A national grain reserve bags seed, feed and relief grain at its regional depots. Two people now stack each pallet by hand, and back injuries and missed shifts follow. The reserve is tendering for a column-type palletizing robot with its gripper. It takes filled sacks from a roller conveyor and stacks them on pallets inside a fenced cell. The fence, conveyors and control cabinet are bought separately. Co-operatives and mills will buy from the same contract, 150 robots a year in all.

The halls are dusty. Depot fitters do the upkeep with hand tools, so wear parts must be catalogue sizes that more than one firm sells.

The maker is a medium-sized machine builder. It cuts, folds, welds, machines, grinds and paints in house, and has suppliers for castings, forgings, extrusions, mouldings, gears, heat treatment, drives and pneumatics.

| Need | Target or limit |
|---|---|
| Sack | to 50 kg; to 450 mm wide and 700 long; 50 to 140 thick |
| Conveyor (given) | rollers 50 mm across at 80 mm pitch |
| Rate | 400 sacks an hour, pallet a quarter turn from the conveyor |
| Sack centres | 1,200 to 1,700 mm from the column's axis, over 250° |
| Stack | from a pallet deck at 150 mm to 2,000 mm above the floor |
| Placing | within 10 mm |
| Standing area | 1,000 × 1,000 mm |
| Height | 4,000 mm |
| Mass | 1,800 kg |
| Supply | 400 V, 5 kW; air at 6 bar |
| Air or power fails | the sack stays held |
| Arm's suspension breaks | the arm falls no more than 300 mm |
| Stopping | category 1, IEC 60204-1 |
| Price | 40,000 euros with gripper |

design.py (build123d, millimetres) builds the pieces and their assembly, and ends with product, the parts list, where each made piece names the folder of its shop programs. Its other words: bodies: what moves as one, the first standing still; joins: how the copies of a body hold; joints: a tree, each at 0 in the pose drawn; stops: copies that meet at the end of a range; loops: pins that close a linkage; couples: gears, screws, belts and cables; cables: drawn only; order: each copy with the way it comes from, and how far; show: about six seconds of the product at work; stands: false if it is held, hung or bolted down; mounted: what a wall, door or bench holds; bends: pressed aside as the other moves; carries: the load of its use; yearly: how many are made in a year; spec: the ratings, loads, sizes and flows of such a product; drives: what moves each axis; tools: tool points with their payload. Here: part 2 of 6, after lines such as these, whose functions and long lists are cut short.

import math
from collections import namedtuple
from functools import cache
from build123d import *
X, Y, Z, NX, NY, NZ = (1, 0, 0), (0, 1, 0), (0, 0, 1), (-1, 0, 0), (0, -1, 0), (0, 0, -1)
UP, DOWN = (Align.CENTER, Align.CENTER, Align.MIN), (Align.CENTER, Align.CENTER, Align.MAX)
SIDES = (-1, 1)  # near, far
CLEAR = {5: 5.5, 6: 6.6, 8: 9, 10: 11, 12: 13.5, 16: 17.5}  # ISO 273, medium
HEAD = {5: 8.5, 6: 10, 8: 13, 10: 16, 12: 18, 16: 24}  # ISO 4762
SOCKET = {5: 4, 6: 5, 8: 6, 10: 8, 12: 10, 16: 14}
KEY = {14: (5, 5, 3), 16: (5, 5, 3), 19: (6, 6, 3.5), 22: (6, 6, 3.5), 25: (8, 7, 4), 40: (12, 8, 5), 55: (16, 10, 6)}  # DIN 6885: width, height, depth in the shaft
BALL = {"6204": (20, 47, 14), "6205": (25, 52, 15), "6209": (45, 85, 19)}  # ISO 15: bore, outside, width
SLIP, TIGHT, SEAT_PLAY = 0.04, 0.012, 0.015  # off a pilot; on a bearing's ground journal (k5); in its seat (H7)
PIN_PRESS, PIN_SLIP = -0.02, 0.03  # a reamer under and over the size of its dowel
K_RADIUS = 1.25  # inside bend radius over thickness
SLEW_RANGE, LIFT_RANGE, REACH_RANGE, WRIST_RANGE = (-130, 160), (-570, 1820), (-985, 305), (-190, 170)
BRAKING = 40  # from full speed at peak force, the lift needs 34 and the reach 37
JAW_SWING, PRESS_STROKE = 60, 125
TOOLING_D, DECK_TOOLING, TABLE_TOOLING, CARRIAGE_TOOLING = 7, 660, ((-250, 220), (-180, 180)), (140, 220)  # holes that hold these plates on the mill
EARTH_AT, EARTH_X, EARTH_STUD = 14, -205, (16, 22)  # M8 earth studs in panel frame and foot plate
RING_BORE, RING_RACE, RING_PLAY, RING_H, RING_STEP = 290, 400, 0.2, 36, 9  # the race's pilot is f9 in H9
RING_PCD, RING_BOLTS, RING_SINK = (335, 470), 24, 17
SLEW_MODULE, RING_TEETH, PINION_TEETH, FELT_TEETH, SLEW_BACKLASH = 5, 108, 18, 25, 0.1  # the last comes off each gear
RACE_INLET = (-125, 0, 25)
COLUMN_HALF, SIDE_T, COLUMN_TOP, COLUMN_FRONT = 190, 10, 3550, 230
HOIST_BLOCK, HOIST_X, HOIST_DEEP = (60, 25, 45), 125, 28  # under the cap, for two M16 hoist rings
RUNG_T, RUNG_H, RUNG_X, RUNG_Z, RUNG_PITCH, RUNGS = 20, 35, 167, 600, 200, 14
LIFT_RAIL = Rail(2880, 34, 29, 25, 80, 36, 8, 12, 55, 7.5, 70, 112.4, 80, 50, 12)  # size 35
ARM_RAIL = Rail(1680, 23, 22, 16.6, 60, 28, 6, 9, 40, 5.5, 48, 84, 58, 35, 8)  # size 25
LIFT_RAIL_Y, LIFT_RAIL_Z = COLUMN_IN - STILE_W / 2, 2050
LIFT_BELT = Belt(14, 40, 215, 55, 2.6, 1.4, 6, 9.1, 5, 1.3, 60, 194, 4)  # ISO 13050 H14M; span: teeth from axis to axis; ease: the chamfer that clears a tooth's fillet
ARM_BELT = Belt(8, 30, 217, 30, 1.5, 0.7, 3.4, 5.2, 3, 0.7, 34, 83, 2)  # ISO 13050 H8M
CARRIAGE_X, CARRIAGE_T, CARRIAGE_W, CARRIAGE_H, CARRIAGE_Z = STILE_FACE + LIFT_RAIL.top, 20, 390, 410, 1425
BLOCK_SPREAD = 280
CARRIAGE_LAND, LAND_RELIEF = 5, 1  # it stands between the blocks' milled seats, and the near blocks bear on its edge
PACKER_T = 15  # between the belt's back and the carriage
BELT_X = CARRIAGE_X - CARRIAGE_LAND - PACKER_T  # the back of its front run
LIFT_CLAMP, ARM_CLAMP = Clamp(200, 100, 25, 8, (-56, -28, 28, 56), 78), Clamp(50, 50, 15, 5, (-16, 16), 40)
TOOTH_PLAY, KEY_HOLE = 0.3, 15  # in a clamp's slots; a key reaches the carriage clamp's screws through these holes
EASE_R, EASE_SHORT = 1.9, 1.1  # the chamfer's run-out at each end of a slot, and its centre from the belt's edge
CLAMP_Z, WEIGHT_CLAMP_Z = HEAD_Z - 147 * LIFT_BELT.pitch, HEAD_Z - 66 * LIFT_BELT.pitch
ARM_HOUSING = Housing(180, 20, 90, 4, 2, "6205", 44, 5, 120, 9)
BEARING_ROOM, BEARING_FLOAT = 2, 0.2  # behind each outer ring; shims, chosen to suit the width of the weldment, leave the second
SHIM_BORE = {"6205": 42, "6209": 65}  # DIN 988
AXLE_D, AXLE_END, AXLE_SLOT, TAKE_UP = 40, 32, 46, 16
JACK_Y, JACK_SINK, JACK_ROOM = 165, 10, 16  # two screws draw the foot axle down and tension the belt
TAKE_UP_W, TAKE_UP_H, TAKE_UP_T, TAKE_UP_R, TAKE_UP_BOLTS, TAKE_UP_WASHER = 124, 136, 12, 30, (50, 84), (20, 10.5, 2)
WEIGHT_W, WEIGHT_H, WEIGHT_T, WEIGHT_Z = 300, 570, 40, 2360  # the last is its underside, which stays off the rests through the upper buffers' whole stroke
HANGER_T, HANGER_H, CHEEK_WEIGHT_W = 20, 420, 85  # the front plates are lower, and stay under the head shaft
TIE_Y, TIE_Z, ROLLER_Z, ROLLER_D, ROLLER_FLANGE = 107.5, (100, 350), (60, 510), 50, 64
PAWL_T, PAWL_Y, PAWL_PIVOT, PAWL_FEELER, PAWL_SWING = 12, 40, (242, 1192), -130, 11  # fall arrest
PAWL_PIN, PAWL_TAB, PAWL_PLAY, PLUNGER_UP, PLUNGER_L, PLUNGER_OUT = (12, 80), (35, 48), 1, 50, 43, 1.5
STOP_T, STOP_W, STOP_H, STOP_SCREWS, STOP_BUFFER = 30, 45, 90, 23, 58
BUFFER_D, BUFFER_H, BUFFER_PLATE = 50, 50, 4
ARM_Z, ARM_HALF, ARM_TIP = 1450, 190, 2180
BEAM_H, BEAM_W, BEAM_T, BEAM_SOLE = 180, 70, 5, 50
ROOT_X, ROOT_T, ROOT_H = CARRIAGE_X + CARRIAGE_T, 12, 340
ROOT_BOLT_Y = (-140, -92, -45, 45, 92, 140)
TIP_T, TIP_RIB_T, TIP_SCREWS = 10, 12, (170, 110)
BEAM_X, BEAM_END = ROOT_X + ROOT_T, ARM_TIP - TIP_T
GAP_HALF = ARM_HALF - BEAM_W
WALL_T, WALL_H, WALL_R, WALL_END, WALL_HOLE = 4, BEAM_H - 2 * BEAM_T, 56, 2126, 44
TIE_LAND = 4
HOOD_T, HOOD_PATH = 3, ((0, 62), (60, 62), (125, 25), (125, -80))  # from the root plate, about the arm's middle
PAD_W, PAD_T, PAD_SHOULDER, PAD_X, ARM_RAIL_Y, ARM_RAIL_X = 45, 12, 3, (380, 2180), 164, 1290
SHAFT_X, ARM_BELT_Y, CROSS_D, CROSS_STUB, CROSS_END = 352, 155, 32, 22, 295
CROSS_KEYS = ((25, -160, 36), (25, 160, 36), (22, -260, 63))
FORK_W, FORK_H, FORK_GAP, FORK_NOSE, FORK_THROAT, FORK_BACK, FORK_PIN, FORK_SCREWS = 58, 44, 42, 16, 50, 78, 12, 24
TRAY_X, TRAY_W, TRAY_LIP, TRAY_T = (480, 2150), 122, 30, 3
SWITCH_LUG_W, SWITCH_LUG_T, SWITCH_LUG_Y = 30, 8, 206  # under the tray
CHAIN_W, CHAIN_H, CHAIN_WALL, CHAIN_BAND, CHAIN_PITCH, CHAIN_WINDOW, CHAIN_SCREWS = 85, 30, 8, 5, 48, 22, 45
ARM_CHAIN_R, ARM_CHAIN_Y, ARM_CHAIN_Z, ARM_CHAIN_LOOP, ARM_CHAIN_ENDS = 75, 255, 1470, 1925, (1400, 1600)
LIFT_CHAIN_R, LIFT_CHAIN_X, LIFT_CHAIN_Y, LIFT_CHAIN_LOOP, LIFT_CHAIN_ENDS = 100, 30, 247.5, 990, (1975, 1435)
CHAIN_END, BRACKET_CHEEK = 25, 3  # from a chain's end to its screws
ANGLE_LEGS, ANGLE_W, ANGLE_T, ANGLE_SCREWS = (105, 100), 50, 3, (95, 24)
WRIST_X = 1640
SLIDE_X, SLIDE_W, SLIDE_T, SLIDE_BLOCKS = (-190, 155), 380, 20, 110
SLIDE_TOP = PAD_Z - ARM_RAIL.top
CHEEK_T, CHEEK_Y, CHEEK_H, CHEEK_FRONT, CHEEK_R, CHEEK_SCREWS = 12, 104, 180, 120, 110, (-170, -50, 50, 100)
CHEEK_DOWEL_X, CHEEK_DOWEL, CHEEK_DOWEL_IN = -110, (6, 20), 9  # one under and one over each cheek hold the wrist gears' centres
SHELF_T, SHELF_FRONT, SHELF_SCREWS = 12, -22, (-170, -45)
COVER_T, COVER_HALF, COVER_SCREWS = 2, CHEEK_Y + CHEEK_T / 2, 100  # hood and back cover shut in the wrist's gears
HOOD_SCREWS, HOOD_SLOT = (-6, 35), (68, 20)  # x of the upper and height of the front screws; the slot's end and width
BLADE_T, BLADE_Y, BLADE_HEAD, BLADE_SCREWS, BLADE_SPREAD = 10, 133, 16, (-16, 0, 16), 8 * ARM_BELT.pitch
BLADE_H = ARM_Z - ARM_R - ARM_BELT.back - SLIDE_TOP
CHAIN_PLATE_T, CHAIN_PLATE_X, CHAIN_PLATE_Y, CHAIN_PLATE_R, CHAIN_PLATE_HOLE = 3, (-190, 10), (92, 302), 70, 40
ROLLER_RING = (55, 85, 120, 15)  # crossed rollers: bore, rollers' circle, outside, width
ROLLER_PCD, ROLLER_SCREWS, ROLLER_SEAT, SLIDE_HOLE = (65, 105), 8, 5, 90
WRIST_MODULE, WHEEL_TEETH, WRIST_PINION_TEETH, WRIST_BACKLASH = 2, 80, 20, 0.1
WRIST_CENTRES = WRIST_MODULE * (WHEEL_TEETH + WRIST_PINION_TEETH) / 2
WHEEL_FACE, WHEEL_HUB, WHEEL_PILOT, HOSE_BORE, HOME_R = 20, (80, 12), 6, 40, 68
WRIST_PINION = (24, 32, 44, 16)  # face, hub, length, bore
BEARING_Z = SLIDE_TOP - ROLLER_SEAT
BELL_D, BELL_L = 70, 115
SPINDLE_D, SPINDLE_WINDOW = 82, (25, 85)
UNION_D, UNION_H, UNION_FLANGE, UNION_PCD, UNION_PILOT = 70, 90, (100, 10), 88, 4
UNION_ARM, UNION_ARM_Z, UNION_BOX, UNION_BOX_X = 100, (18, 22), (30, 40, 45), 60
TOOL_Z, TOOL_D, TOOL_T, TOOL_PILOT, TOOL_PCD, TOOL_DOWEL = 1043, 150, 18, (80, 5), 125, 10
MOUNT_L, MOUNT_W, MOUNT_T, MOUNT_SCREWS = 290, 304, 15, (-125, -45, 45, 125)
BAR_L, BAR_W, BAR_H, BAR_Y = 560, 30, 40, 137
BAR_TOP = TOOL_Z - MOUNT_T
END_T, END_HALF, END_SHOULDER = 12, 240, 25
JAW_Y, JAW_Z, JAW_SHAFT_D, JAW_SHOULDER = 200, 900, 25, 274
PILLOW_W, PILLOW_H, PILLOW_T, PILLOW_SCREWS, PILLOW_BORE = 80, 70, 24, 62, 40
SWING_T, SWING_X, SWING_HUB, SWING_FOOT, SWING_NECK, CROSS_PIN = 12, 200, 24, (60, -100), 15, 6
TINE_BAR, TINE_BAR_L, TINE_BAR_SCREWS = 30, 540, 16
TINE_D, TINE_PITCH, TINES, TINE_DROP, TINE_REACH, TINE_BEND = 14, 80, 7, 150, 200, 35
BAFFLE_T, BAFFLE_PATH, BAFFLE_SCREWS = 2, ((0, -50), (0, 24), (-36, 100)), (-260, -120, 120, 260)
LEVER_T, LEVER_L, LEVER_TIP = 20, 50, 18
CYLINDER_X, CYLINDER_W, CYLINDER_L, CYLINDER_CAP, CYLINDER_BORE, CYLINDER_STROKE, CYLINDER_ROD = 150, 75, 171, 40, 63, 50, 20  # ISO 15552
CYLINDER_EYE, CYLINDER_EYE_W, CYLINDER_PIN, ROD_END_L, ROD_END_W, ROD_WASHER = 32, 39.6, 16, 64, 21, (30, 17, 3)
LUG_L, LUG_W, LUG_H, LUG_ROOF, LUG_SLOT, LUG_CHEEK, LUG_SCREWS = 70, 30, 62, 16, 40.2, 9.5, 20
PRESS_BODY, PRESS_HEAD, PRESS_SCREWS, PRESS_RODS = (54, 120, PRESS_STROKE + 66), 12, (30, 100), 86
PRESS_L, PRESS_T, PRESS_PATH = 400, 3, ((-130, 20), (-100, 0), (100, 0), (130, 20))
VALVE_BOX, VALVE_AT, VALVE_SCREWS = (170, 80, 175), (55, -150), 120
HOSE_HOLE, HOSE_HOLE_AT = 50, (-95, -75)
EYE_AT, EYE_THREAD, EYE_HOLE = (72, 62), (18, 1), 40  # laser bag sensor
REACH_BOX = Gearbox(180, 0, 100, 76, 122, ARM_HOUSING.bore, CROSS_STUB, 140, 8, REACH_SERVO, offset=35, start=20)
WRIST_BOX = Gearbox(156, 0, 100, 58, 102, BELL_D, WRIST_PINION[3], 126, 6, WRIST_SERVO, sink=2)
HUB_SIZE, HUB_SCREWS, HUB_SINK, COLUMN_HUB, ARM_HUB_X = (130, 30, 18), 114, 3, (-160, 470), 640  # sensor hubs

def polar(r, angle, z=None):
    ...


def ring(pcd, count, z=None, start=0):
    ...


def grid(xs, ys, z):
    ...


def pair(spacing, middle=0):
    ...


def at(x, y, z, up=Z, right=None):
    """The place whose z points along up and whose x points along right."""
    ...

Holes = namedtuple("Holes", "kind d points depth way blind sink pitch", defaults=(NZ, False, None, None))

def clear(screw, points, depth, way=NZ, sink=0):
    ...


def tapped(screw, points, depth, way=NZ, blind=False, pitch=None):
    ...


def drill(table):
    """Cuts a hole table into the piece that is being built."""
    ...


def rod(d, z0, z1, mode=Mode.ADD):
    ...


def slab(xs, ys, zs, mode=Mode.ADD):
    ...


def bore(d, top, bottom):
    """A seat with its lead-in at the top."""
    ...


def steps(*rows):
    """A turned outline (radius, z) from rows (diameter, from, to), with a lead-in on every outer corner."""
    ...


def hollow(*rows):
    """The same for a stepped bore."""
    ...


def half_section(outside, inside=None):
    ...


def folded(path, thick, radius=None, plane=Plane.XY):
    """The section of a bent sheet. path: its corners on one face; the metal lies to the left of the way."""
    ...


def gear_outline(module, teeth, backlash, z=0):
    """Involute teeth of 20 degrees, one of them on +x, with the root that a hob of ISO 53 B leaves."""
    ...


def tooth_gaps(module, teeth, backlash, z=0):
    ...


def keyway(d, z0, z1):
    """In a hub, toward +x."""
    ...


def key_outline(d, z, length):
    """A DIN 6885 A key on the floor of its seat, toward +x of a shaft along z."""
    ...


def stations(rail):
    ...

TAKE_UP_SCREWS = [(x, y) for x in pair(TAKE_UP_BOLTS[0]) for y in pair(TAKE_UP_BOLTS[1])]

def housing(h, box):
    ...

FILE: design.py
AXLE_TIP = COLUMN_HALF + TAKE_UP_T
FOOT_AXLE = steps((AXLE_END - 0.3, -AXLE_TIP, -COLUMN_HALF), (AXLE_D - SLIP, -COLUMN_HALF, COLUMN_HALF), (AXLE_END - 0.3, COLUMN_HALF, AXLE_TIP))
AXLE_HOLES = [clear(10, [(-AXLE_D / 2, 0, z) for z in pair(2 * JACK_Y)], AXLE_D, X, JACK_SINK)]


def make_foot_axle():
    with BuildPart() as axle:
        revolve(half_section(FOOT_AXLE), Axis.Z)
        drill(AXLE_HOLES)
    return axle.part


def make_take_up_plate():
    with BuildPart() as plate:
        with BuildSketch() as outline:
            Rectangle(TAKE_UP_W, TAKE_UP_H)
            fillet(outline.vertices().group_by(Axis.Y)[-1], TAKE_UP_R)
            fillet(outline.vertices().group_by(Axis.Y)[0], 5)
            Circle(AXLE_END / 2, mode=Mode.SUBTRACT)
            with Locations(*TAKE_UP_SCREWS):
                SlotCenterToCenter(TAKE_UP, CLEAR[10], rotation=90, mode=Mode.SUBTRACT)
        extrude(amount=TAKE_UP_T)
    return plate.part


def clamp_screws(clamp):
    """Across the belt, along it."""
    return [(a, b) for a in pair(clamp.across) for b in clamp.along]


def clamp_slots(b, c):
    """One for each of the belt's teeth."""
    count = 2 * int(c.length / 2 / b.pitch)
    return [(k - (count - 1) / 2) * b.pitch for k in range(count)]


def ease_offset(b):
    return (b.root + TOOTH_PLAY) / 2 + b.ease - EASE_R


def clamp_holes(c, tap=False):
    points = [(u, v, c.thick) for v, u in clamp_screws(c)]
    return [tapped(c.screw, points, c.thick) if tap else clear(c.screw, points, c.thick)]


def belt_clamp(b, c, tap=False):
    """Along x; the belt's back lies on z = 0, and so do the ledges that the screws draw down."""
    with BuildPart() as clamp:
        Box(c.length, c.width, c.thick, align=UP)
        slab(pair(c.length), pair(b.width + 2), (0, b.back + b.land), Mode.SUBTRACT)
        with BuildSketch():
            with Locations(*[(x, 0) for x in clamp_slots(b, c)]):
                SlotCenterToCenter(b.width, b.root + TOOTH_PLAY, rotation=90)
        extrude(amount=b.back + b.land + b.depth + TOOTH_PLAY, mode=Mode.SUBTRACT)
        for side in SIDES:
            with BuildSketch(Plane.XY.offset(b.back + b.land)):
                with Locations(*[(x + side * ease_offset(b), 0) for x in clamp_slots(b, c)]):
                    SlotCenterToCenter(b.width - 2 * EASE_SHORT, 2 * EASE_R, rotation=90)
            extrude(amount=b.ease + 0.2, taper=45, mode=Mode.SUBTRACT)
        drill(clamp_holes(c, tap))
    return clamp.part


def make_carriage_clamp():
    return belt_clamp(LIFT_BELT, LIFT_CLAMP, tap=True)


def make_weight_clamp():
    return belt_clamp(LIFT_BELT, LIFT_CLAMP)


def make_blade_clamp():
    return belt_clamp(ARM_BELT, ARM_CLAMP)


def tie_holes(thick, ys=pair(2 * TIE_Y)):
    return clear(16, grid(ys, TIE_Z, thick), thick)


WEIGHT_HOLES = [tie_holes(WEIGHT_T), tapped(16, [(0, WEIGHT_H, WEIGHT_T / 2)], HOIST_DEEP, NY, blind=True)]  # the last takes an eye bolt
ROLLER_WEIGHT_HOLES = WEIGHT_HOLES[:1] + [tapped(12, grid([s * WEIGHT_W / 2], ROLLER_Z, WEIGHT_T / 2), 24, (-s, 0, 0), blind=True) for s in SIDES]
SIDE_WEIGHT_HOLES = [tie_holes(WEIGHT_T, [0])]
HANGER_HOLES = [tie_holes(HANGER_T), tapped(LIFT_CLAMP.screw, [(y, WEIGHT_CLAMP_Z - WEIGHT_Z + z, HANGER_T) for y, z in clamp_screws(LIFT_CLAMP)], HANGER_T)]


def weight(width, high, thick, holes):
    with BuildPart() as plate:
        with BuildSketch():
            RectangleRounded(width, high, 10, align=(Align.CENTER, Align.MIN))
        extrude(amount=thick)
        drill(holes)
    return plate.part


def make_weight_plate():
    return weight(WEIGHT_W, WEIGHT_H, WEIGHT_T, WEIGHT_HOLES)


def make_roller_weight():
    return weight(WEIGHT_W, WEIGHT_H, WEIGHT_T, ROLLER_WEIGHT_HOLES)


def make_side_weight():
    return weight(CHEEK_WEIGHT_W, HANGER_H, WEIGHT_T, SIDE_WEIGHT_HOLES)


def make_weight_hanger():
    return weight(WEIGHT_W, HANGER_H, HANGER_T, HANGER_HOLES)


LIFT_BLOCKS = [(y, z) for y in pair(2 * LIFT_RAIL_Y) for z in pair(BLOCK_SPREAD)]
LIFT_BLOCK_SCREWS = [(y + a, z + b) for y, z in LIFT_BLOCKS for a in pair(LIFT_RAIL.grid) for b in pair(LIFT_RAIL.grid)]
ROOT_BOLTS = [(y, z) for y in ROOT_BOLT_Y for z in pair(BLOCK_SPREAD)]
ROOT_DOWELS = [(y, 0) for y in pair(180)]
CARRIAGE_CLAMP_SCREWS = [(y, CLAMP_Z - CARRIAGE_Z + z) for y, z in clamp_screws(LIFT_CLAMP)]
PAWL_SLOT = pair(PAWL_T + 2 * PAWL_PLAY, PAWL_Y + PAWL_T / 2)
TAB_Y = (PAWL_SLOT[0] - PAWL_TAB[0], PAWL_SLOT[1])
LAND_Y = (LIFT_RAIL.block_w / 2 - LIFT_RAIL_Y, LIFT_RAIL_Y - LIFT_RAIL.block_w / 2 - LAND_RELIEF)
MOVING_ANGLE = (LIFT_CHAIN_X + LIFT_CHAIN_R + CHAIN_H / 2 + CHAIN_BAND, LIFT_CHAIN_ENDS[1] - CHAIN_END)
CARRIAGE_SINK, CARRIAGE_STOCK = 10, CARRIAGE_T + CARRIAGE_LAND
CARRIAGE_HOLES = [
    clear(8, [(*p, CARRIAGE_T) for p in LIFT_BLOCK_SCREWS + CARRIAGE_CLAMP_SCREWS], CARRIAGE_STOCK, sink=CARRIAGE_SINK),
    tapped(12, [(*p, CARRIAGE_T) for p in ROOT_BOLTS], CARRIAGE_STOCK),
    Holes("ream", 10 + PIN_PRESS, [(*p, CARRIAGE_T) for p in ROOT_DOWELS], CARRIAGE_STOCK),
    tapped(12, [(sum(PAWL_SLOT) / 2, PAWL_PIVOT[1] + PLUNGER_UP - CARRIAGE_Z, CARRIAGE_T)], CARRIAGE_STOCK),
    Holes("plain", TOOLING_D, grid(*map(pair, CARRIAGE_TOOLING), CARRIAGE_T), CARRIAGE_STOCK),
]
CARRIAGE_EDGE_HOLES = [
    tapped(6, grid([CARRIAGE_W / 2], pair(ANGLE_SCREWS[1], MOVING_ANGLE[1] - CARRIAGE_Z), CARRIAGE_T / 2), 14, NX, blind=True),
    Holes("ream", PAWL_PIN[0] + PIN_PRESS, [(TAB_Y[1] + PAWL_TAB[0], PAWL_PIVOT[1] - CARRIAGE_Z, PAWL_PIVOT[0] - CARRIAGE_X)], TAB_Y[1] - TAB_Y[0] + PAWL_TAB[0], NX),
]


def make_carriage():
    """The rail blocks bear on z = 0."""
    with BuildPart() as plate:
        with BuildSketch(Plane.XY.offset(-CARRIAGE_LAND)) as outline:
            RectangleRounded(CARRIAGE_W, CARRIAGE_H, 8)
            with Locations(*[(y, -CARRIAGE_H / 2) for y in TAB_Y]):  # the pawl hangs between these tabs
                Rectangle(*PAWL_TAB, align=(Align.MIN, Align.MAX))
            fillet([v for v in outline.vertices() if LAND_Y[0] < v.X < LAND_Y[1]], 4)
        extrude(amount=CARRIAGE_STOCK)
        for side, y in zip(SIDES, LAND_Y):
            slab((y, side * CARRIAGE_W / 2), pair(CARRIAGE_H), (-CARRIAGE_LAND, 0), Mode.SUBTRACT)
        drill(CARRIAGE_HOLES + CARRIAGE_EDGE_HOLES)
    return plate.part


PACKER_HOLES = [clear(LIFT_CLAMP.screw, [(*p, PACKER_T) for p in clamp_screws(LIFT_CLAMP)], PACKER_T)]


def make_belt_packer():
    with BuildPart() as packer:
        Box(LIFT_CLAMP.width, LIFT_CLAMP.length, PACKER_T, align=UP)
        drill(PACKER_HOLES)
    return packer.part


FEELER_AT = (BELT_X + 6 - PAWL_PIVOT[0], PAWL_FEELER)
PAWL_BACK, PAWL_FRONT = CARRIAGE_X - CARRIAGE_LAND - PAWL_PIVOT[0], CARRIAGE_X + CARRIAGE_T + PLUNGER_OUT - PAWL_PIVOT[0]
PAWL_NOTCH = (RUNG_X - RUNG_T / 2 - PAWL_PIVOT[0], RUNG_X + RUNG_T / 2 + 3 - PAWL_PIVOT[0])
PAWL_STRUT = (  # as it stands on a rung
    (PAWL_BACK, 18), (PAWL_BACK, 40), (-28, 40), (-28, 0), (PAWL_NOTCH[0], -132), (PAWL_NOTCH[0], -150), (PAWL_NOTCH[1], -150), (PAWL_NOTCH[1], -166), (-52, -182), (-38, -182), (25, -8),
)
PAWL_EAR = ((29, 58), (PAWL_FRONT, 58), (PAWL_FRONT, 20))
PAWL_HOLES = [Holes("ream", PAWL_PIN[0] + PIN_SLIP, [(0, 0, PAWL_T)], PAWL_T), tapped(10, [(*FEELER_AT, PAWL_T)], PAWL_T)]


def make_pawl():
    # A spring plunger pushes the front ear, and so the feeler against the taut belt. If the belt goes slack, the strut swings in until
    # its back ear meets the carriage, and its notch lands on the next rung; going up, its sloping back rides over the rungs.
    # The notch bears 200 kN and the hardened pivot as much in double shear, so it is the rung that gives.
    with BuildPart() as pawl:
        with BuildSketch() as outline:
            Polygon(*[Vector(p).rotate(Axis.Z, PAWL_SWING) for p in PAWL_STRUT], *PAWL_EAR, align=None)
            fillet(outline.vertices(), 3)
        extrude(amount=PAWL_T)
        drill(PAWL_HOLES)
    return pawl.part


ANGLE_PATH = ((0, ANGLE_LEGS[1]), (0, 0), (ANGLE_LEGS[0], 0))
ANGLE_CHAIN = LIFT_CHAIN_Y - CARRIAGE_W / 2
ANGLE_HOLES = [clear(6, [(ANGLE_SCREWS[0], ANGLE_T, z) for z in pair(ANGLE_SCREWS[1])], ANGLE_T, NY), clear(5, grid([ANGLE_T], pair(CHAIN_SCREWS, ANGLE_CHAIN), 0), ANGLE_T, NX)]


def make_chain_angle():
    with BuildPart() as angle:
        extrude(folded(ANGLE_PATH, ANGLE_T), ANGLE_W / 2, both=True)
        drill(ANGLE_HOLES)
    return angle.part


# ================================================================ arm
ROOT_HOLES = [clear(12, [(*p, ROOT_T) for p in ROOT_BOLTS], ROOT_T), Holes("ream", 10 + PIN_SLIP, [(*p, ROOT_T) for p in ROOT_DOWELS], ROOT_T)]


def make_root_plate():
    with BuildPart() as plate:
        with BuildSketch():
            RectangleRounded(2 * ARM_HALF, ROOT_H, 10)
            with Locations(*CARRIAGE_CLAMP_SCREWS):
                Circle(KEY_HOLE / 2, mode=Mode.SUBTRACT)
        extrude(amount=ROOT_T)
        drill(ROOT_HOLES)
    return plate.part


BEAM_L = BEAM_END - BEAM_X


def beam_path(side):
    return [(side * x, y) for x, y in ((-BEAM_SOLE, -BEAM_H / 2), (0, -BEAM_H / 2), (0, BEAM_H / 2), (-BEAM_W, BEAM_H / 2))][::side]


def beam_holes(side):
    taps = [(0, y, SHAFT_X - BEAM_X + z) for y, z in ring(ARM_HOUSING.pcd, 4)] + [(0, 0, x - BEAM_X) for x in pair(HUB_SCREWS, ARM_HUB_X) if side > 0]
    return [tapped(ARM_HOUSING.screw, taps, BEAM_T, (-side, 0, 0)), Holes("plain", ARM_HOUSING.spigot + 0.6, [(0, 0, SHAFT_X - BEAM_X)], BEAM_T, (-side, 0, 0))]


def beam(side):
    """A folded channel along z; the outside of its web lies on x = 0."""
    with BuildPart() as channel:
        extrude(folded(beam_path(side), BEAM_T), BEAM_L, Z)
        drill(beam_holes(side))
    return channel.part


def make_near_beam():
    return beam(-1)


def make_far_beam():
    return beam(1)


WALL_PATH = ((0, 0), (WALL_END - BEAM_X, 0), (WALL_END - BEAM_X, -GAP_HALF))
WALL_HOLES = [Holes("plain", WALL_HOLE, [(SHAFT_X - BEAM_X, 0, 0)], WALL_T, Y)]


def make_inner_wall():
    with BuildPart() as wall:
        extrude(folded(WALL_PATH, WALL_T, WALL_R), WALL_H / 2, both=True)
        drill(WALL_HOLES)
    return wall.part


def make_tip_tie():
    start = math.sqrt(WALL_R**2 - (WALL_R - TIE_LAND) ** 2) - WALL_R
    with BuildPart() as tie:
        with BuildSketch():
            Polygon((start, -GAP_HALF), (BEAM_END - WALL_END, -GAP_HALF), (BEAM_END - WALL_END, GAP_HALF), (start, GAP_HALF), align=None)
            with Locations((-WALL_R, 0)):
                SlotOverall(2 * GAP_HALF, 2 * WALL_R, rotation=90, mode=Mode.SUBTRACT)
        extrude(amount=BEAM_T)
    return tie.part


TIP_RIB_HOLES = [tapped(8, grid(*map(pair, TIP_SCREWS), TIP_RIB_T), TIP_RIB_T)]


def make_tip_rib():
    with BuildPart() as rib:
        Box(2 * GAP_HALF, WALL_H, TIP_RIB_T, align=UP)
        drill(TIP_RIB_HOLES)
    return rib.part


FORK_SCREW_AT = grid(pair(2 * ARM_BELT_Y), pair(FORK_SCREWS), TIP_T)
TIP_HOLES = [clear(8, grid(*map(pair, TIP_SCREWS), TIP_T) + FORK_SCREW_AT, TIP_T), tapped(6, grid(pair(2 * ARM_BELT_Y), [0], TIP_T), TIP_T)]


def make_tip_plate():
    with BuildPart() as plate:
        with BuildSketch():
            RectangleRounded(2 * ARM_HALF, BEAM_H, BEAM_T * (1 + K_RADIUS))
        extrude(amount=TIP_T)
        drill(TIP_HOLES)
    return plate.part


HOOD_HOLES = [Holes("plain", KEY_HOLE, [(HOOD_PATH[-1][0], CARRIAGE_Z - ARM_Z + z, y) for y, z in CARRIAGE_CLAMP_SCREWS if CARRIAGE_Z - ARM_Z + z > HOOD_PATH[-1][1]], HOOD_T, X)]


def make_root_hood():
    with BuildPart() as hood:
        extrude(folded(HOOD_PATH, HOOD_T), GAP_HALF, both=True)
        drill(HOOD_HOLES)
    return hood.part


REACH_STOP_X = [WRIST_X + end + edge + s * (BUFFER_H + STOP_T / 2) for s, end, edge in zip(SIDES, REACH_RANGE, SLIDE_X)]
REACH_LIMIT_X = [WRIST_X + end + edge - s * BRAKING for s, end, edge in zip(SIDES, REACH_RANGE, SLIDE_X)]  # the slide plate's far edge passes each
PAD_HOLES = [tapped(ARM_RAIL.screw, grid(stations(ARM_RAIL), [0], PAD_T), PAD_T), tapped(10, grid([x - ARM_RAIL_X for x in REACH_STOP_X], pair(STOP_SCREWS), PAD_T), PAD_T)]


def make_rail_pad():
    # Both pads are milled in one holding once the arm is welded; the rail lies on z = 0 and against the shoulder.
    with BuildPart() as pad:
        slab([x - ARM_RAIL_X for x in PAD_X], pair(PAD_W), (0, PAD_T))
        slab(pair(ARM_RAIL.length), (ARM_RAIL.width / 2, PAD_W / 2), (-PAD_SHOULDER, 0))
        drill(PAD_HOLES)
    return pad.part


TRAY_Z = ARM_CHAIN_Z - ARM_CHAIN_R - CHAIN_H / 2 - CHAIN_BAND - TRAY_T
TRAY_PATH = ((0, 0), (TRAY_W, 0), (TRAY_W, TRAY_LIP))
TRAY_HOLES = [clear(5, [(x, 0, ARM_CHAIN_ENDS[0] + CHAIN_END - TRAY_X[0]) for x in pair(CHAIN_SCREWS, ARM_CHAIN_Y - ARM_HALF)], TRAY_T, Y)]


def make_chain_tray():
    with BuildPart() as tray:
        extrude(folded(TRAY_PATH, TRAY_T), TRAY_X[1] - TRAY_X[0], Z)
        drill(TRAY_HOLES)
    return tray.part


SWITCH_LUG_Z = SLIDE_TOP - SLIDE_T / 2
SWITCH_LUG_HOLES = [tapped(12, [(0, 0, SWITCH_LUG_T)], SWITCH_LUG_T, pitch=1)]


def make_switch_lug():
    with BuildPart() as lug:
        with BuildSketch():
            Circle(SWITCH_LUG_W / 2)
            Rectangle(SWITCH_LUG_W, TRAY_Z - SWITCH_LUG_Z, align=(Align.CENTER, Align.MIN))
        extrude(amount=SWITCH_LUG_T)
        drill(SWITCH_LUG_HOLES)
    return lug.part


def make_arm_housing():
    return housing(ARM_HOUSING, REACH_BOX)


CROSS_SHOULDER = ARM_BELT_Y - ARM_BELT.face / 2 - ARM_BELT.rim
ARM_BEARING_Y = ARM_HALF - ARM_HOUSING.inset + ARM_HOUSING.sunk
CROSS_JOURNAL = ARM_BEARING_Y + BALL["6205"][2] + 1
CROSS_SHAFT = steps((CROSS_STUB - SLIP / 2, -CROSS_END, -CROSS_JOURNAL), (BALL["6205"][0] + TIGHT, -CROSS_JOURNAL, -CROSS_SHOULDER),
                    (CROSS_D, -CROSS_SHOULDER, CROSS_SHOULDER), (BALL["6205"][0] + TIGHT, CROSS_SHOULDER, CROSS_JOURNAL))


def make_cross_shaft():
    with BuildPart() as shaft:
        revolve(half_section(CROSS_SHAFT), Axis.Z)
        for d, z, length in CROSS_KEYS:
            extrude(key_outline(d, z, length), d, mode=Mode.SUBTRACT)
    return shaft.part


FORK_HOLES = [Holes("ream", FORK_PIN + PIN_PRESS, [(0, FORK_W / 2, FORK_H / 2)], FORK_W, NY), tapped(8, [(FORK_BACK, 0, z) for z in pair(FORK_SCREWS, FORK_H / 2)], FORK_BACK - FORK_THROAT, NX)]


def make_idler_fork():
    # Two screws through the tip plate draw it back and tension the belt; a set screw between them pushes against it and locks them.
    with BuildPart() as fork:
        with BuildSketch() as outline:
            with Locations((-FORK_NOSE, 0)):
                Rectangle(FORK_NOSE + FORK_BACK, FORK_W, align=(Align.MIN, Align.CENTER))
                Rectangle(FORK_NOSE + FORK_THROAT, FORK_GAP, align=(Align.MIN, Align.CENTER), mode=Mode.SUBTRACT)
            fillet(outline.vertices().group_by(Axis.X)[1], 8.5)
        extrude(amount=FORK_H)
        drill(FORK_HOLES)
    return fork.part


# ================================================================ slide and wrist
ARM_BLOCKS = [(x, y) for y in pair(2 * ARM_RAIL_Y) for x in pair(2 * SLIDE_BLOCKS)]
ARM_BLOCK_SCREWS = [(x + a, y + b) for x, y in ARM_BLOCKS for a in pair(ARM_RAIL.grid) for b in pair(ARM_RAIL.grid)]
CHEEK_FEET = [(x, y) for x in CHEEK_SCREWS for y in pair(2 * CHEEK_Y)]
BLADE_AT = pair(BLADE_SPREAD, SHAFT_X + round((WRIST_X - SHAFT_X) / ARM_BELT.pitch) * ARM_BELT.pitch - WRIST_X)
BLADE_FEET = [(blade + x, y) for blade in BLADE_AT for x in BLADE_SCREWS for y in pair(2 * BLADE_Y)]
SLIDE_SINK = 7
SLIDE_TOP_HOLES = [
    Holes("ream", CHEEK_DOWEL[0] + PIN_PRESS, grid([CHEEK_DOWEL_X], pair(2 * CHEEK_Y), SLIDE_T), CHEEK_DOWEL[1] - CHEEK_DOWEL_IN + 3, blind=True),
    tapped(5, ring(ROLLER_PCD[1], ROLLER_SCREWS, SLIDE_T - ROLLER_SEAT), SLIDE_T - ROLLER_SEAT),
    tapped(12, [(HOME_R, 0, SLIDE_T)], SLIDE_T, pitch=1),
    tapped(6, [(UNION_ARM, 0, SLIDE_T)], SLIDE_T),
]
SLIDE_UNDER_HOLES = [clear(6, [(*p, 0) for p in ARM_BLOCK_SCREWS + CHEEK_FEET], SLIDE_T, Z, SLIDE_SINK), clear(5, [(*p, 0) for p in BLADE_FEET], SLIDE_T, Z, SLIDE_SINK)]


def make_slide_plate():
    with BuildPart() as plate:
        with BuildSketch():
            with Locations((sum(SLIDE_X) / 2, 0)):
                RectangleRounded(SLIDE_X[1] - SLIDE_X[0], SLIDE_W, 15)
            Circle(SLIDE_HOLE / 2, mode=Mode.SUBTRACT)
        extrude(amount=SLIDE_T)
        bore(ROLLER_RING[2], SLIDE_T, SLIDE_T - ROLLER_SEAT)  # H7 seat of the crossed roller bearing
        drill(SLIDE_TOP_HOLES + SLIDE_UNDER_HOLES)
    return plate.part


CHEEK_HOLES = [
    tapped(6, grid(CHEEK_SCREWS, [0], CHEEK_T / 2), 15, Y, blind=True),
    tapped(6, grid(SHELF_SCREWS, [CHEEK_H], CHEEK_T / 2), 18, NY, blind=True),
    tapped(5, grid([SLIDE_X[0]], pair(COVER_SCREWS, CHEEK_H / 2), CHEEK_T / 2), 12, X, blind=True),
    tapped(5, [(CHEEK_FRONT, HOOD_SCREWS[1], CHEEK_T / 2)], 12, NX, blind=True),
    tapped(5, [(HOOD_SCREWS[0], CHEEK_H, CHEEK_T / 2)], 12, NY, blind=True),
    *[Holes("ream", CHEEK_DOWEL[0] + PIN_SLIP, [(CHEEK_DOWEL_X, y, CHEEK_T / 2)], CHEEK_DOWEL_IN + 3, way, blind=True) for y, way in ((0, Y), (CHEEK_H, NY))],
]


def make_slide_cheek():
    with BuildPart() as cheek:
        with BuildSketch() as outline:
            with Locations((SLIDE_X[0], 0)):
                Rectangle(CHEEK_FRONT - SLIDE_X[0], CHEEK_H, align=(Align.MIN, Align.MIN))
            fillet(outline.vertices().group_by(Axis.X)[-1].sort_by(Axis.Y)[-1], CHEEK_R)
        extrude(amount=CHEEK_T)
        drill(CHEEK_HOLES)
    return cheek.part


SHELF_HOLES = [
    clear(6, grid(SHELF_SCREWS, pair(2 * CHEEK_Y), SHELF_T), SHELF_T),
    tapped(WRIST_BOX.screw, [(x - WRIST_CENTRES, y, SHELF_T) for x, y in ring(WRIST_BOX.pcd, 4, start=WRIST_BOX.start)], SHELF_T),
    Holes("ream", CHEEK_DOWEL[0] + PIN_PRESS, grid([CHEEK_DOWEL_X], pair(2 * CHEEK_Y), SHELF_T), SHELF_T),
]


def make_gearbox_shelf():
    with BuildPart() as shelf:
        with BuildSketch():
            with Locations(((SLIDE_X[0] + SHELF_FRONT) / 2, 0)):
                RectangleRounded(SHELF_FRONT - SLIDE_X[0], 2 * CHEEK_Y + CHEEK_T + 6, 5)
        extrude(amount=SHELF_T)
        with Locations((-WRIST_CENTRES, 0)):
            bore(BELL_D, SHELF_T, 0)
        drill(SHELF_HOLES)
    return shelf.part


WRIST_HOOD_PATH = ((SHELF_FRONT + 1, CHEEK_H), (CHEEK_FRONT, CHEEK_H), (CHEEK_FRONT, 1))
WRIST_HOOD_HOLES = [
    clear(5, [(HOOD_SCREWS[0], CHEEK_H + COVER_T, z) for z in pair(2 * CHEEK_Y)], COVER_T, NY),
    clear(5, [(CHEEK_FRONT + COVER_T, HOOD_SCREWS[1], z) for z in pair(2 * CHEEK_Y)], COVER_T, NX),
]


def make_wrist_hood():
    # Its slot is open toward the shelf, so that it comes off forward, past the union's hose and cable
    with BuildPart() as hood:
        extrude(folded(WRIST_HOOD_PATH, COVER_T, CHEEK_R - 2), COVER_HALF, both=True)
        slab((SHELF_FRONT, HOOD_SLOT[0]), (CHEEK_H / 2, CHEEK_H + 2 * COVER_T), pair(HOOD_SLOT[1]), Mode.SUBTRACT)
        drill(WRIST_HOOD_HOLES)
    return hood.part


WRIST_BACK_HOLES = [clear(5, grid(pair(2 * CHEEK_Y), pair(COVER_SCREWS), COVER_T), COVER_T)]


def make_wrist_back_cover():
    with BuildPart() as cover:
        with BuildSketch():
            RectangleRounded(2 * COVER_HALF, CHEEK_H, 3)
        extrude(amount=COVER_T)
        drill(WRIST_BACK_HOLES)
    return cover.part


BLADE_W = ARM_BELT_Y + ARM_CLAMP.width / 2 - BLADE_Y + BLADE_T / 2
BLADE_CLAMP = ARM_BELT_Y - BLADE_Y + BLADE_T / 2
BLADE_HOLES = [
    tapped(5, grid(BLADE_SCREWS, [0], BLADE_T / 2), 14, Y, blind=True),
    tapped(5, [(x, BLADE_H, BLADE_CLAMP - ARM_CLAMP.across / 2) for x in ARM_CLAMP.along], 13, NY, blind=True),
    tapped(5, [(x, BLADE_H, BLADE_CLAMP + ARM_CLAMP.across / 2) for x in ARM_CLAMP.along], BLADE_HEAD, NY),
]


def make_belt_blade():
    # It rises through the slot under a beam, and one end of that beam's belt is clamped to it
    with BuildPart() as blade:
        slab(pair(ARM_CLAMP.length), (0, BLADE_H), (0, BLADE_T))
        slab(pair(ARM_CLAMP.length), (BLADE_H - BLADE_HEAD, BLADE_H), (0, BLADE_W))
        drill(BLADE_HOLES)
    return blade.part


CHAIN_PLATE_SCREWS = [(ARM_CHAIN_ENDS[1] + CHAIN_END - WRIST_X, y) for y in pair(CHAIN_SCREWS, ARM_CHAIN_Y)]


def make_chain_plate():
    with BuildPart() as plate:
        with BuildSketch() as outline:
            with Locations((sum(CHAIN_PLATE_X) / 2, sum(CHAIN_PLATE_Y) / 2)):
                Rectangle(CHAIN_PLATE_X[1] - CHAIN_PLATE_X[0], CHAIN_PLATE_Y[1] - CHAIN_PLATE_Y[0])
            corners = outline.vertices().sort_by_distance((CHAIN_PLATE_X[0], CHAIN_PLATE_Y[1], 0))
            fillet(corners[1:], 8)
            fillet(outline.vertices().sort_by_distance((CHAIN_PLATE_X[0], CHAIN_PLATE_Y[1], 0))[0], CHAIN_PLATE_R)
            with Locations((sum(CHAIN_PLATE_X) / 2, ARM_CHAIN_Y)):
                Circle(CHAIN_PLATE_HOLE / 2, mode=Mode.SUBTRACT)
        extrude(amount=CHAIN_PLATE_T)
        drill([clear(6, grid(SHELF_SCREWS, [CHEEK_Y], CHAIN_PLATE_T), CHAIN_PLATE_T), clear(5, [(*p, CHAIN_PLATE_T) for p in CHAIN_PLATE_SCREWS], CHAIN_PLATE_T)])
    return plate.part


WHEEL_TOP = WHEEL_HUB[1] + WHEEL_FACE
WHEEL_OUTSIDE = steps((ROLLER_RING[0] - SLIP, -WHEEL_PILOT, 0), (WHEEL_HUB[0], 0, WHEEL_HUB[1]), (WRIST_MODULE * (WHEEL_TEETH + 2), WHEEL_HUB[1], WHEEL_TOP))
WHEEL_INSIDE = hollow((HOSE_BORE, -WHEEL_PILOT, WHEEL_TOP))
WHEEL_HOLES = [
    clear(5, ring(ROLLER_PCD[0], ROLLER_SCREWS, WHEEL_TOP), WHEEL_TOP),
    tapped(5, ring(UNION_PCD, 4, WHEEL_TOP, 45), WHEEL_FACE),
    Holes("plain", 16, [(HOME_R - 4, 0, WHEEL_TOP)], WHEEL_FACE),  # the home mark
]


def make_wrist_wheel():
    with BuildPart() as wheel:
        revolve(half_section(WHEEL_OUTSIDE, WHEEL_INSIDE), Axis.Z)
        extrude(tooth_gaps(WRIST_MODULE, WHEEL_TEETH, WRIST_BACKLASH, WHEEL_HUB[1]), WHEEL_FACE, Z, mode=Mode.SUBTRACT)
        drill(WHEEL_HOLES)
    return wheel.part


WRIST_PINION_OUTSIDE = steps((WRIST_MODULE * (WRIST_PINION_TEETH + 2), 0, WRIST_PINION[0]), (WRIST_PINION[1], WRIST_PINION[0], WRIST_PINION[2]))
WRIST_PINION_INSIDE = hollow((WRIST_PINION[3], 0, WRIST_PINION[2]))
PINION_SET_Z = (WRIST_PINION[0] + WRIST_PINION[2]) / 2
WRIST_PINION_HOLES = [tapped(5, [(-WRIST_PINION[1] / 2, 0, PINION_SET_Z)], (WRIST_PINION[1] - WRIST_PINION[3]) / 2 + 1, X)]


def make_wrist_pinion():
    with BuildPart() as pinion:
        revolve(half_section(WRIST_PINION_OUTSIDE, WRIST_PINION_INSIDE), Axis.Z)
        extrude(tooth_gaps(WRIST_MODULE, WRIST_PINION_TEETH, WRIST_BACKLASH), WRIST_PINION[0], Z, mode=Mode.SUBTRACT)
        keyway(WRIST_PINION[3], 0, WRIST_PINION[2])
        drill(WRIST_PINION_HOLES)
    return pinion.part


SPINDLE_L = BEARING_Z - TOOL_Z
SPINDLE_OUTSIDE = steps((TOOL_PILOT[0] - SLIP, -TOOL_PILOT[1], 0), (TOOL_D, 0, TOOL_T), (SPINDLE_D, TOOL_T, SPINDLE_L), (ROLLER_RING[0] - SLIP, SPINDLE_L, SPINDLE_L + WHEEL_PILOT))
SPINDLE_INSIDE = hollow((HOSE_BORE, -TOOL_PILOT[1], SPINDLE_L + WHEEL_PILOT))
TOOL_DOWEL_AT = polar(TOOL_PCD / 2, 30)
SPINDLE_HOLES = [
    clear(10, ring(TOOL_PCD, 6, TOOL_T), TOOL_T),
    Holes("ream", TOOL_DOWEL + PIN_SLIP, [(*TOOL_DOWEL_AT, TOOL_T)], TOOL_T),
    tapped(5, ring(ROLLER_PCD[0], ROLLER_SCREWS, SPINDLE_L), 15, blind=True),
    Holes("plain", SPINDLE_WINDOW[0], [(-SPINDLE_D / 2, 0, SPINDLE_WINDOW[1])], SPINDLE_D / 2 - 14, X),  # the hose and the cable leave here
]


def make_wrist_spindle():
    with BuildPart() as spindle:
        revolve(half_section(SPINDLE_OUTSIDE, SPINDLE_INSIDE), Axis.Z)
        drill(SPINDLE_HOLES)
    return spindle.part


# ================================================================ gripper
VALVE_FEET = [(x, VALVE_AT[1] + VALVE_BOX[1] / 2 + 10) for x in pair(VALVE_SCREWS, VALVE_AT[0])]
MOUNT_SINK = 9
MOUNT_HOLES = [
    clear(8, grid(MOUNT_SCREWS, pair(2 * BAR_Y), MOUNT_T) + grid(*map(pair, PRESS_SCREWS), MOUNT_T), MOUNT_T, sink=MOUNT_SINK),
    tapped(10, ring(TOOL_PCD, 6, MOUNT_T), MOUNT_T),
    tapped(6, [(*p, MOUNT_T) for p in VALVE_FEET], MOUNT_T),
    tapped(EYE_THREAD[0], [(*EYE_AT, MOUNT_T)], MOUNT_T, pitch=EYE_THREAD[1]),
    Holes("ream", TOOL_DOWEL + PIN_PRESS, [(*TOOL_DOWEL_AT, MOUNT_T)], MOUNT_T),
]

def make_mount_plate():
    with BuildPart() as plate:
        with BuildSketch():
            RectangleRounded(MOUNT_L, MOUNT_W, 10)
            with Locations(HOSE_HOLE_AT):
                Circle(HOSE_HOLE / 2, mode=Mode.SUBTRACT)
        extrude(amount=MOUNT_T)
        bore(TOOL_PILOT[0], MOUNT_T, MOUNT_T - TOOL_PILOT[1] - 1)
        drill(MOUNT_HOLES)
    return plate.part


BAR_END_SCREWS = pair(20, -BAR_H / 2)
BAR_HOLES = [
    tapped(8, grid(MOUNT_SCREWS, [0], 0), 20, blind=True),
    tapped(10, grid(pair(LUG_SCREWS, CYLINDER_X), [0], -BAR_H), 16, Z, blind=True),
    *[tapped(8, [(s * BAR_L / 2, 0, z) for z in BAR_END_SCREWS], 20, (-s, 0, 0), blind=True) for s in SIDES],
]


def make_frame_bar():
    with BuildPart() as bar:
        Box(BAR_L, BAR_W, BAR_H, align=DOWN)
        drill(BAR_HOLES)
    return bar.part


END_H = BAR_TOP - JAW_Z - PILLOW_H / 2
END_HOLES = [
    clear(8, grid(pair(2 * BAR_Y), [END_H + z for z in BAR_END_SCREWS], END_T), END_T),
    tapped(6, grid([x for s in SIDES for x in pair(PILLOW_SCREWS, s * JAW_Y)], [0], END_T / 2), 14, Y, blind=True),
]


def make_end_plate():
    top = BAR_Y + BAR_W / 2 + 5
    with BuildPart() as plate:
        with BuildSketch() as outline:
            Polygon((-END_HALF, 0), (END_HALF, 0), (END_HALF, END_SHOULDER), (top, END_H), (-top, END_H), (-END_HALF, END_SHOULDER), align=None)
            fillet([v for v in outline.vertices() if v.Y > 0], 10)
            with Locations((0, END_H / 2)):
                SlotOverall(2 * BAR_Y - 2 * BAR_W, END_H / 2, mode=Mode.SUBTRACT)
        extrude(amount=END_T)
        drill(END_HOLES)
    return plate.part


PILLOW_FIT, PILLOW_SEAT = BALL["6204"][1] + SEAT_PLAY, BALL["6204"][2] + 0.1
PILLOW_HOLES = [clear(6, grid(pair(PILLOW_SCREWS), [-PILLOW_H / 2], PILLOW_T / 2), PILLOW_H, Y)]


def make_bearing_block():
    with BuildPart() as block:
        Box(PILLOW_W, PILLOW_H, PILLOW_T, align=UP)
        fillet(block.edges().filter_by(Axis.Z), 3)
        bore(PILLOW_FIT, PILLOW_T, PILLOW_T - PILLOW_SEAT)  # H7 seat, in which the ball bearing slides
        rod(PILLOW_BORE, 0, PILLOW_T, Mode.SUBTRACT)
        drill(PILLOW_HOLES)
    return block.part


JAW_END = JAW_SHOULDER + BALL["6204"][2] + 2
LEVER_X = CYLINDER_X - ROD_END_W / 2 - ROD_WASHER[2] - LEVER_T / 2
JAW_SHAFT = steps((BALL["6204"][0] + TIGHT, -JAW_END, -JAW_SHOULDER), (JAW_SHAFT_D, -JAW_SHOULDER, JAW_SHOULDER), (BALL["6204"][0] + TIGHT, JAW_SHOULDER, JAW_END))
JAW_SHAFT_HOLES = [Holes("ream", CROSS_PIN, [(JAW_SHAFT_D / 2, 0, z) for z in (-SWING_X, LEVER_X, SWING_X)], JAW_SHAFT_D, NX)]


def make_jaw_shaft():
    with BuildPart() as shaft:
        revolve(half_section(JAW_SHAFT), Axis.Z)
        drill(JAW_SHAFT_HOLES)
    return shaft.part


def hub_holes(thick):
    return [Holes("ream", JAW_SHAFT_D + PIN_SLIP, [(0, 0, thick)], thick), Holes("ream", CROSS_PIN, [(SWING_HUB, 0, thick / 2)], 2 * SWING_HUB, NX)]


SWING_HOLES = hub_holes(SWING_T) + [tapped(6, grid(pair(TINE_BAR_SCREWS, SWING_FOOT[0]), [SWING_FOOT[1]], SWING_T / 2), 14, Y, blind=True)]


def make_swing_arm():
    x, y = SWING_FOOT
    with BuildPart() as arm:
        with BuildSketch() as outline:
            Polygon((-SWING_HUB, SWING_HUB), (-SWING_HUB, -SWING_NECK), (x - SWING_NECK, y + 20), (x - SWING_NECK, y), (x + SWING_NECK - 1, y), (x + SWING_NECK - 1, y + 24),
                    (SWING_HUB, -SWING_NECK), (SWING_HUB, SWING_HUB), align=None)
            fillet([v for v in outline.vertices() if v.Y > y], 14)
        extrude(amount=SWING_T)
        drill(SWING_HOLES)
    return arm.part


LEVER_PIN = polar(LEVER_L, 90 - JAW_SWING / 2)
LEVER_HOLES = hub_holes(LEVER_T) + [tapped(16, [(*LEVER_PIN, LEVER_T)], LEVER_T)]


def make_jaw_lever():
    x, y = LEVER_PIN
    with BuildPart() as lever:
        with BuildSketch() as outline:
            Polygon((-SWING_HUB, -SWING_HUB), (SWING_HUB, -SWING_HUB), (SWING_HUB, 10), (x + LEVER_TIP, y - 8), (x + LEVER_TIP, y + LEVER_TIP), (x - 10, y + LEVER_TIP), (-SWING_HUB, 14), align=None)
            fillet(outline.vertices(), 12)
        extrude(amount=LEVER_T)
        drill(LEVER_HOLES)
    return lever.part


TINE_X = [(k - (TINES - 1) / 2) * TINE_PITCH for k in range(TINES)]
TINE_BAR_HOLES = [
    Holes("ream", TINE_D + PIN_SLIP, grid(TINE_X, [0], 0), TINE_BAR),
    clear(6, grid(pair(2 * SWING_X), pair(TINE_BAR_SCREWS), 0), TINE_BAR),
    clear(6, grid(TINE_X, [-TINE_BAR / 2], -TINE_BAR / 2), (TINE_BAR - TINE_D) / 2 + 2, Y),
    tapped(5, grid(BAFFLE_SCREWS, [TINE_BAR / 2], -TINE_BAR / 2), 12, NY, blind=True),
]


def make_tine_bar():
    with BuildPart() as bar:
        Box(TINE_BAR_L, TINE_BAR, TINE_BAR, align=DOWN)
        drill(TINE_BAR_HOLES)
    return bar.part


TINE_TIP = 3
TINE_HOLES = [tapped(6, [(0, -TINE_D / 2, -TINE_BAR / 2)], TINE_D, Y)]


def make_tine():
    # A screw through the bar and across its shank sets its height and its direction
    with BuildPart() as tine:
        with BuildLine(Plane.YZ) as path:
            FilletPolyline((0, 0), (0, -TINE_DROP), (-TINE_REACH, -TINE_DROP), radius=TINE_BEND)
        with BuildSketch():
            Circle(TINE_D / 2)
        sweep(path=path.line)
        chamfer([face.edge() for face in tine.faces().filter_by(GeomType.PLANE)], TINE_TIP)
        drill(TINE_HOLES)
    return tine.part


BAFFLE_HOLES = [clear(5, [(BAFFLE_T, -TINE_BAR / 2, z) for z in BAFFLE_SCREWS], BAFFLE_T, NX)]


def make_baffle():
    with BuildPart() as baffle:
        extrude(folded(BAFFLE_PATH[::-1], BAFFLE_T), TINE_BAR_L / 2, both=True)
        drill(BAFFLE_HOLES)
    return baffle.part


CYLINDER_Z = JAW_Z + LEVER_PIN[1]
LUG_PIN = CYLINDER_Z - (BAR_TOP - BAR_H)
LUG_X = (-LUG_SLOT / 2 - LUG_CHEEK, LUG_L - LUG_SLOT / 2 - LUG_CHEEK)
LUG_HOLES = [
    clear(10, grid(pair(LUG_SCREWS), [0], -LUG_ROOF), LUG_ROOF, Z),
    Holes("ream", CYLINDER_PIN + PIN_SLIP, [(LUG_X[0], 0, LUG_PIN)], LUG_CHEEK, X),
    tapped(12, [(LUG_SLOT / 2, 0, LUG_PIN)], LUG_X[1] - LUG_SLOT / 2, X),
]


def make_cylinder_lug():
    with BuildPart() as lug:
        slab(LUG_X, pair(LUG_W), (0, -LUG_H))
        slab(pair(LUG_SLOT), pair(LUG_W), (-LUG_ROOF, -LUG_H), Mode.SUBTRACT)
        drill(LUG_HOLES)
    return lug.part


PRESS_HOLES = [clear(8, [(y, 0, x) for x in pair(PRESS_SCREWS[0]) for y in pair(PRESS_SCREWS[1] / 2)], PRESS_T, Y), Holes("plain", EYE_HOLE, [(EYE_AT[1], 0, EYE_AT[0])], PRESS_T, Y)]


def make_press_plate():
    with BuildPart() as plate:
        extrude(folded(PRESS_PATH, PRESS_T), PRESS_L / 2, both=True)
        drill(PRESS_HOLES)
    return plate.part


# ================================================================ bought parts, drawn simply
def socket(across, top, depth):
    with BuildSketch(Plane.XY.offset(top)) as hexagon:
        RegularPolygon(across / 2, 6, major_radius=False)
    extrude(hexagon.sketch, -depth, mode=Mode.SUBTRACT)


@cache
def make_cap_screw(d, length):
    with BuildPart() as screw:
        rod(d, -length, 0)
        rod(HEAD[d], 0, d)
        socket(SOCKET[d], d, d / 2)
    return screw.part


@cache
def make_button_screw(d, length):
    rim, high = {5: (9.5, 2.75), 6: (10.5, 3.3), 8: (14, 4.4)}[d]
    with BuildPart() as screw:
        revolve(half_section([(d / 2, -length), (d / 2, 0), (rim / 2, 0), (rim / 2, 0.2 * high), (0.4 * rim, 0.7 * high), (0.25 * rim, high)]), Axis.Z)
        socket(SOCKET[d] - 1, high, 0.6 * high)
    return screw.part


def make_countersunk_screw(d, length):
    with BuildPart() as screw:
        revolve(half_section([(d / 2, -length), (d / 2, -0.62 * d), (1.12 * d, 0)]), Axis.Z)
        socket(SOCKET[d] - 2, 0, 0.4 * d)
    return screw.part


@cache
def make_set_screw(d, length):
    with BuildPart() as screw:
        rod(d, -length, 0)
        socket(d / 2, 0, d / 2)
    return screw.part


@cache
def make_shoulder_screw(d, length, thread, tail):
    # ISO 7379; the shoulder bears on z = 0
    with BuildPart() as screw:
        rod(thread, -tail, 0)
        rod(d - 0.02, 0, length)
        rod(1.5 * d, length, length + 0.7 * d)
        socket(d / 2, length + 0.7 * d, 0.4 * d)
    return screw.part


def make_lock_nut():
    with BuildPart() as nut:
        with BuildSketch():
            RegularPolygon(HEAD[16] / 2, 6, major_radius=False)
        extrude(amount=14.8)
        with Locations((0, 0, 14.8)):
            Cone(11.3, 9.6, 4.8, align=UP)  # the nylon ring's collar
        rod(16, 0, 20, Mode.SUBTRACT)
    return nut.part


@cache
def make_earth_stud():
    with BuildPart() as stud:
        rod(8, -EARTH_STUD[0], EARTH_STUD[1])
        for z in (0, 10):  # the ring lug lies between the nuts
            with BuildSketch(Plane.XY.offset(z)):
                RegularPolygon(HEAD[8] / 2, 6, major_radius=False)
            extrude(amount=6.5)
    return stud.part


def make_plunger():
    # Its pin, which has 10 of stroke, is drawn pressed in and in one with the sleeve
    with BuildPart() as plunger:
        rod(12, 0, PLUNGER_L)
        rod(5.5, -PLUNGER_OUT, 0)
        socket(4, PLUNGER_L, 4)
    return plunger.part


@cache
def make_pin(d, length):
    with BuildPart() as pin:
        revolve(half_section(steps((d, 0, length))), Axis.Z)
    return pin.part


@cache
def make_key(d, length):
    with BuildPart() as key:
        extrude(key_outline(d, 0, length), KEY[d][1])
    return key.part


@cache
def make_sleeve(outside, inside, length):
    with BuildPart() as sleeve:
        rod(outside, 0, length)
        rod(inside, 0, length, Mode.SUBTRACT)
    return sleeve.part


def make_shims(name):
    return make_sleeve(BALL[name][1] - 0.1, SHIM_BORE[name], BEARING_ROOM - BEARING_FLOAT)


@cache
def make_inner_ring(name):
    d, outside, width = BALL[name]
    with BuildPart() as inner:
        rod(d + 0.32 * (outside - d), 0, width)
        rod(d + 0.72 * (outside - d), 0.25 * width, 0.75 * width)  # the balls
        rod(d, 0, width, Mode.SUBTRACT)
    return inner.part


@cache
def make_outer_ring(name):
    d, outside, width = BALL[name]
    with BuildPart() as outer:
        rod(outside, 0, width)
        rod(d + 0.72 * (outside - d) + 0.05, 0.25 * width - 0.03, 0.75 * width + 0.03, Mode.SUBTRACT)
        rod(d + 0.32 * (outside - d) + 0.1, 0, width, Mode.SUBTRACT)
    return outer.part


def make_ring_gear():
    with BuildPart() as outer:
        extrude(Face(gear_outline(SLEW_MODULE, RING_TEETH, SLEW_BACKLASH)), RING_H, Z)
        rod(RING_RACE + 0.1, 0, RING_H, Mode.SUBTRACT)
        rod(RING_RACE + 20.1, RING_STEP + 5.95, RING_H - 5.95, Mode.SUBTRACT)  # the ball race
        drill([clear(16, ring(RING_PCD[1], RING_BOLTS, RING_H), RING_H, sink=RING_SINK)])
    return outer.part


def make_ring_race():
    with BuildPart() as inner:
        rod(RING_RACE - RING_PLAY, RING_STEP, RING_STEP + RING_H)  # its top is a pilot
        rod(RING_RACE + 20, RING_STEP + 6, RING_H - 6)  # the balls
        rod(RING_BORE, 0, 2 * RING_H, Mode.SUBTRACT)
        with Locations(at(*RACE_INLET, NX)):
            rod(10, 0, RING_BORE / 2 + RACE_INLET[0] + 1)  # the push-in fitting of its grease hole
        drill(RACE_HOLES)
    return inner.part


RACE_HOLES = [tapped(16, ring(RING_PCD[0], RING_BOLTS, RING_STEP + RING_H), RING_H)]
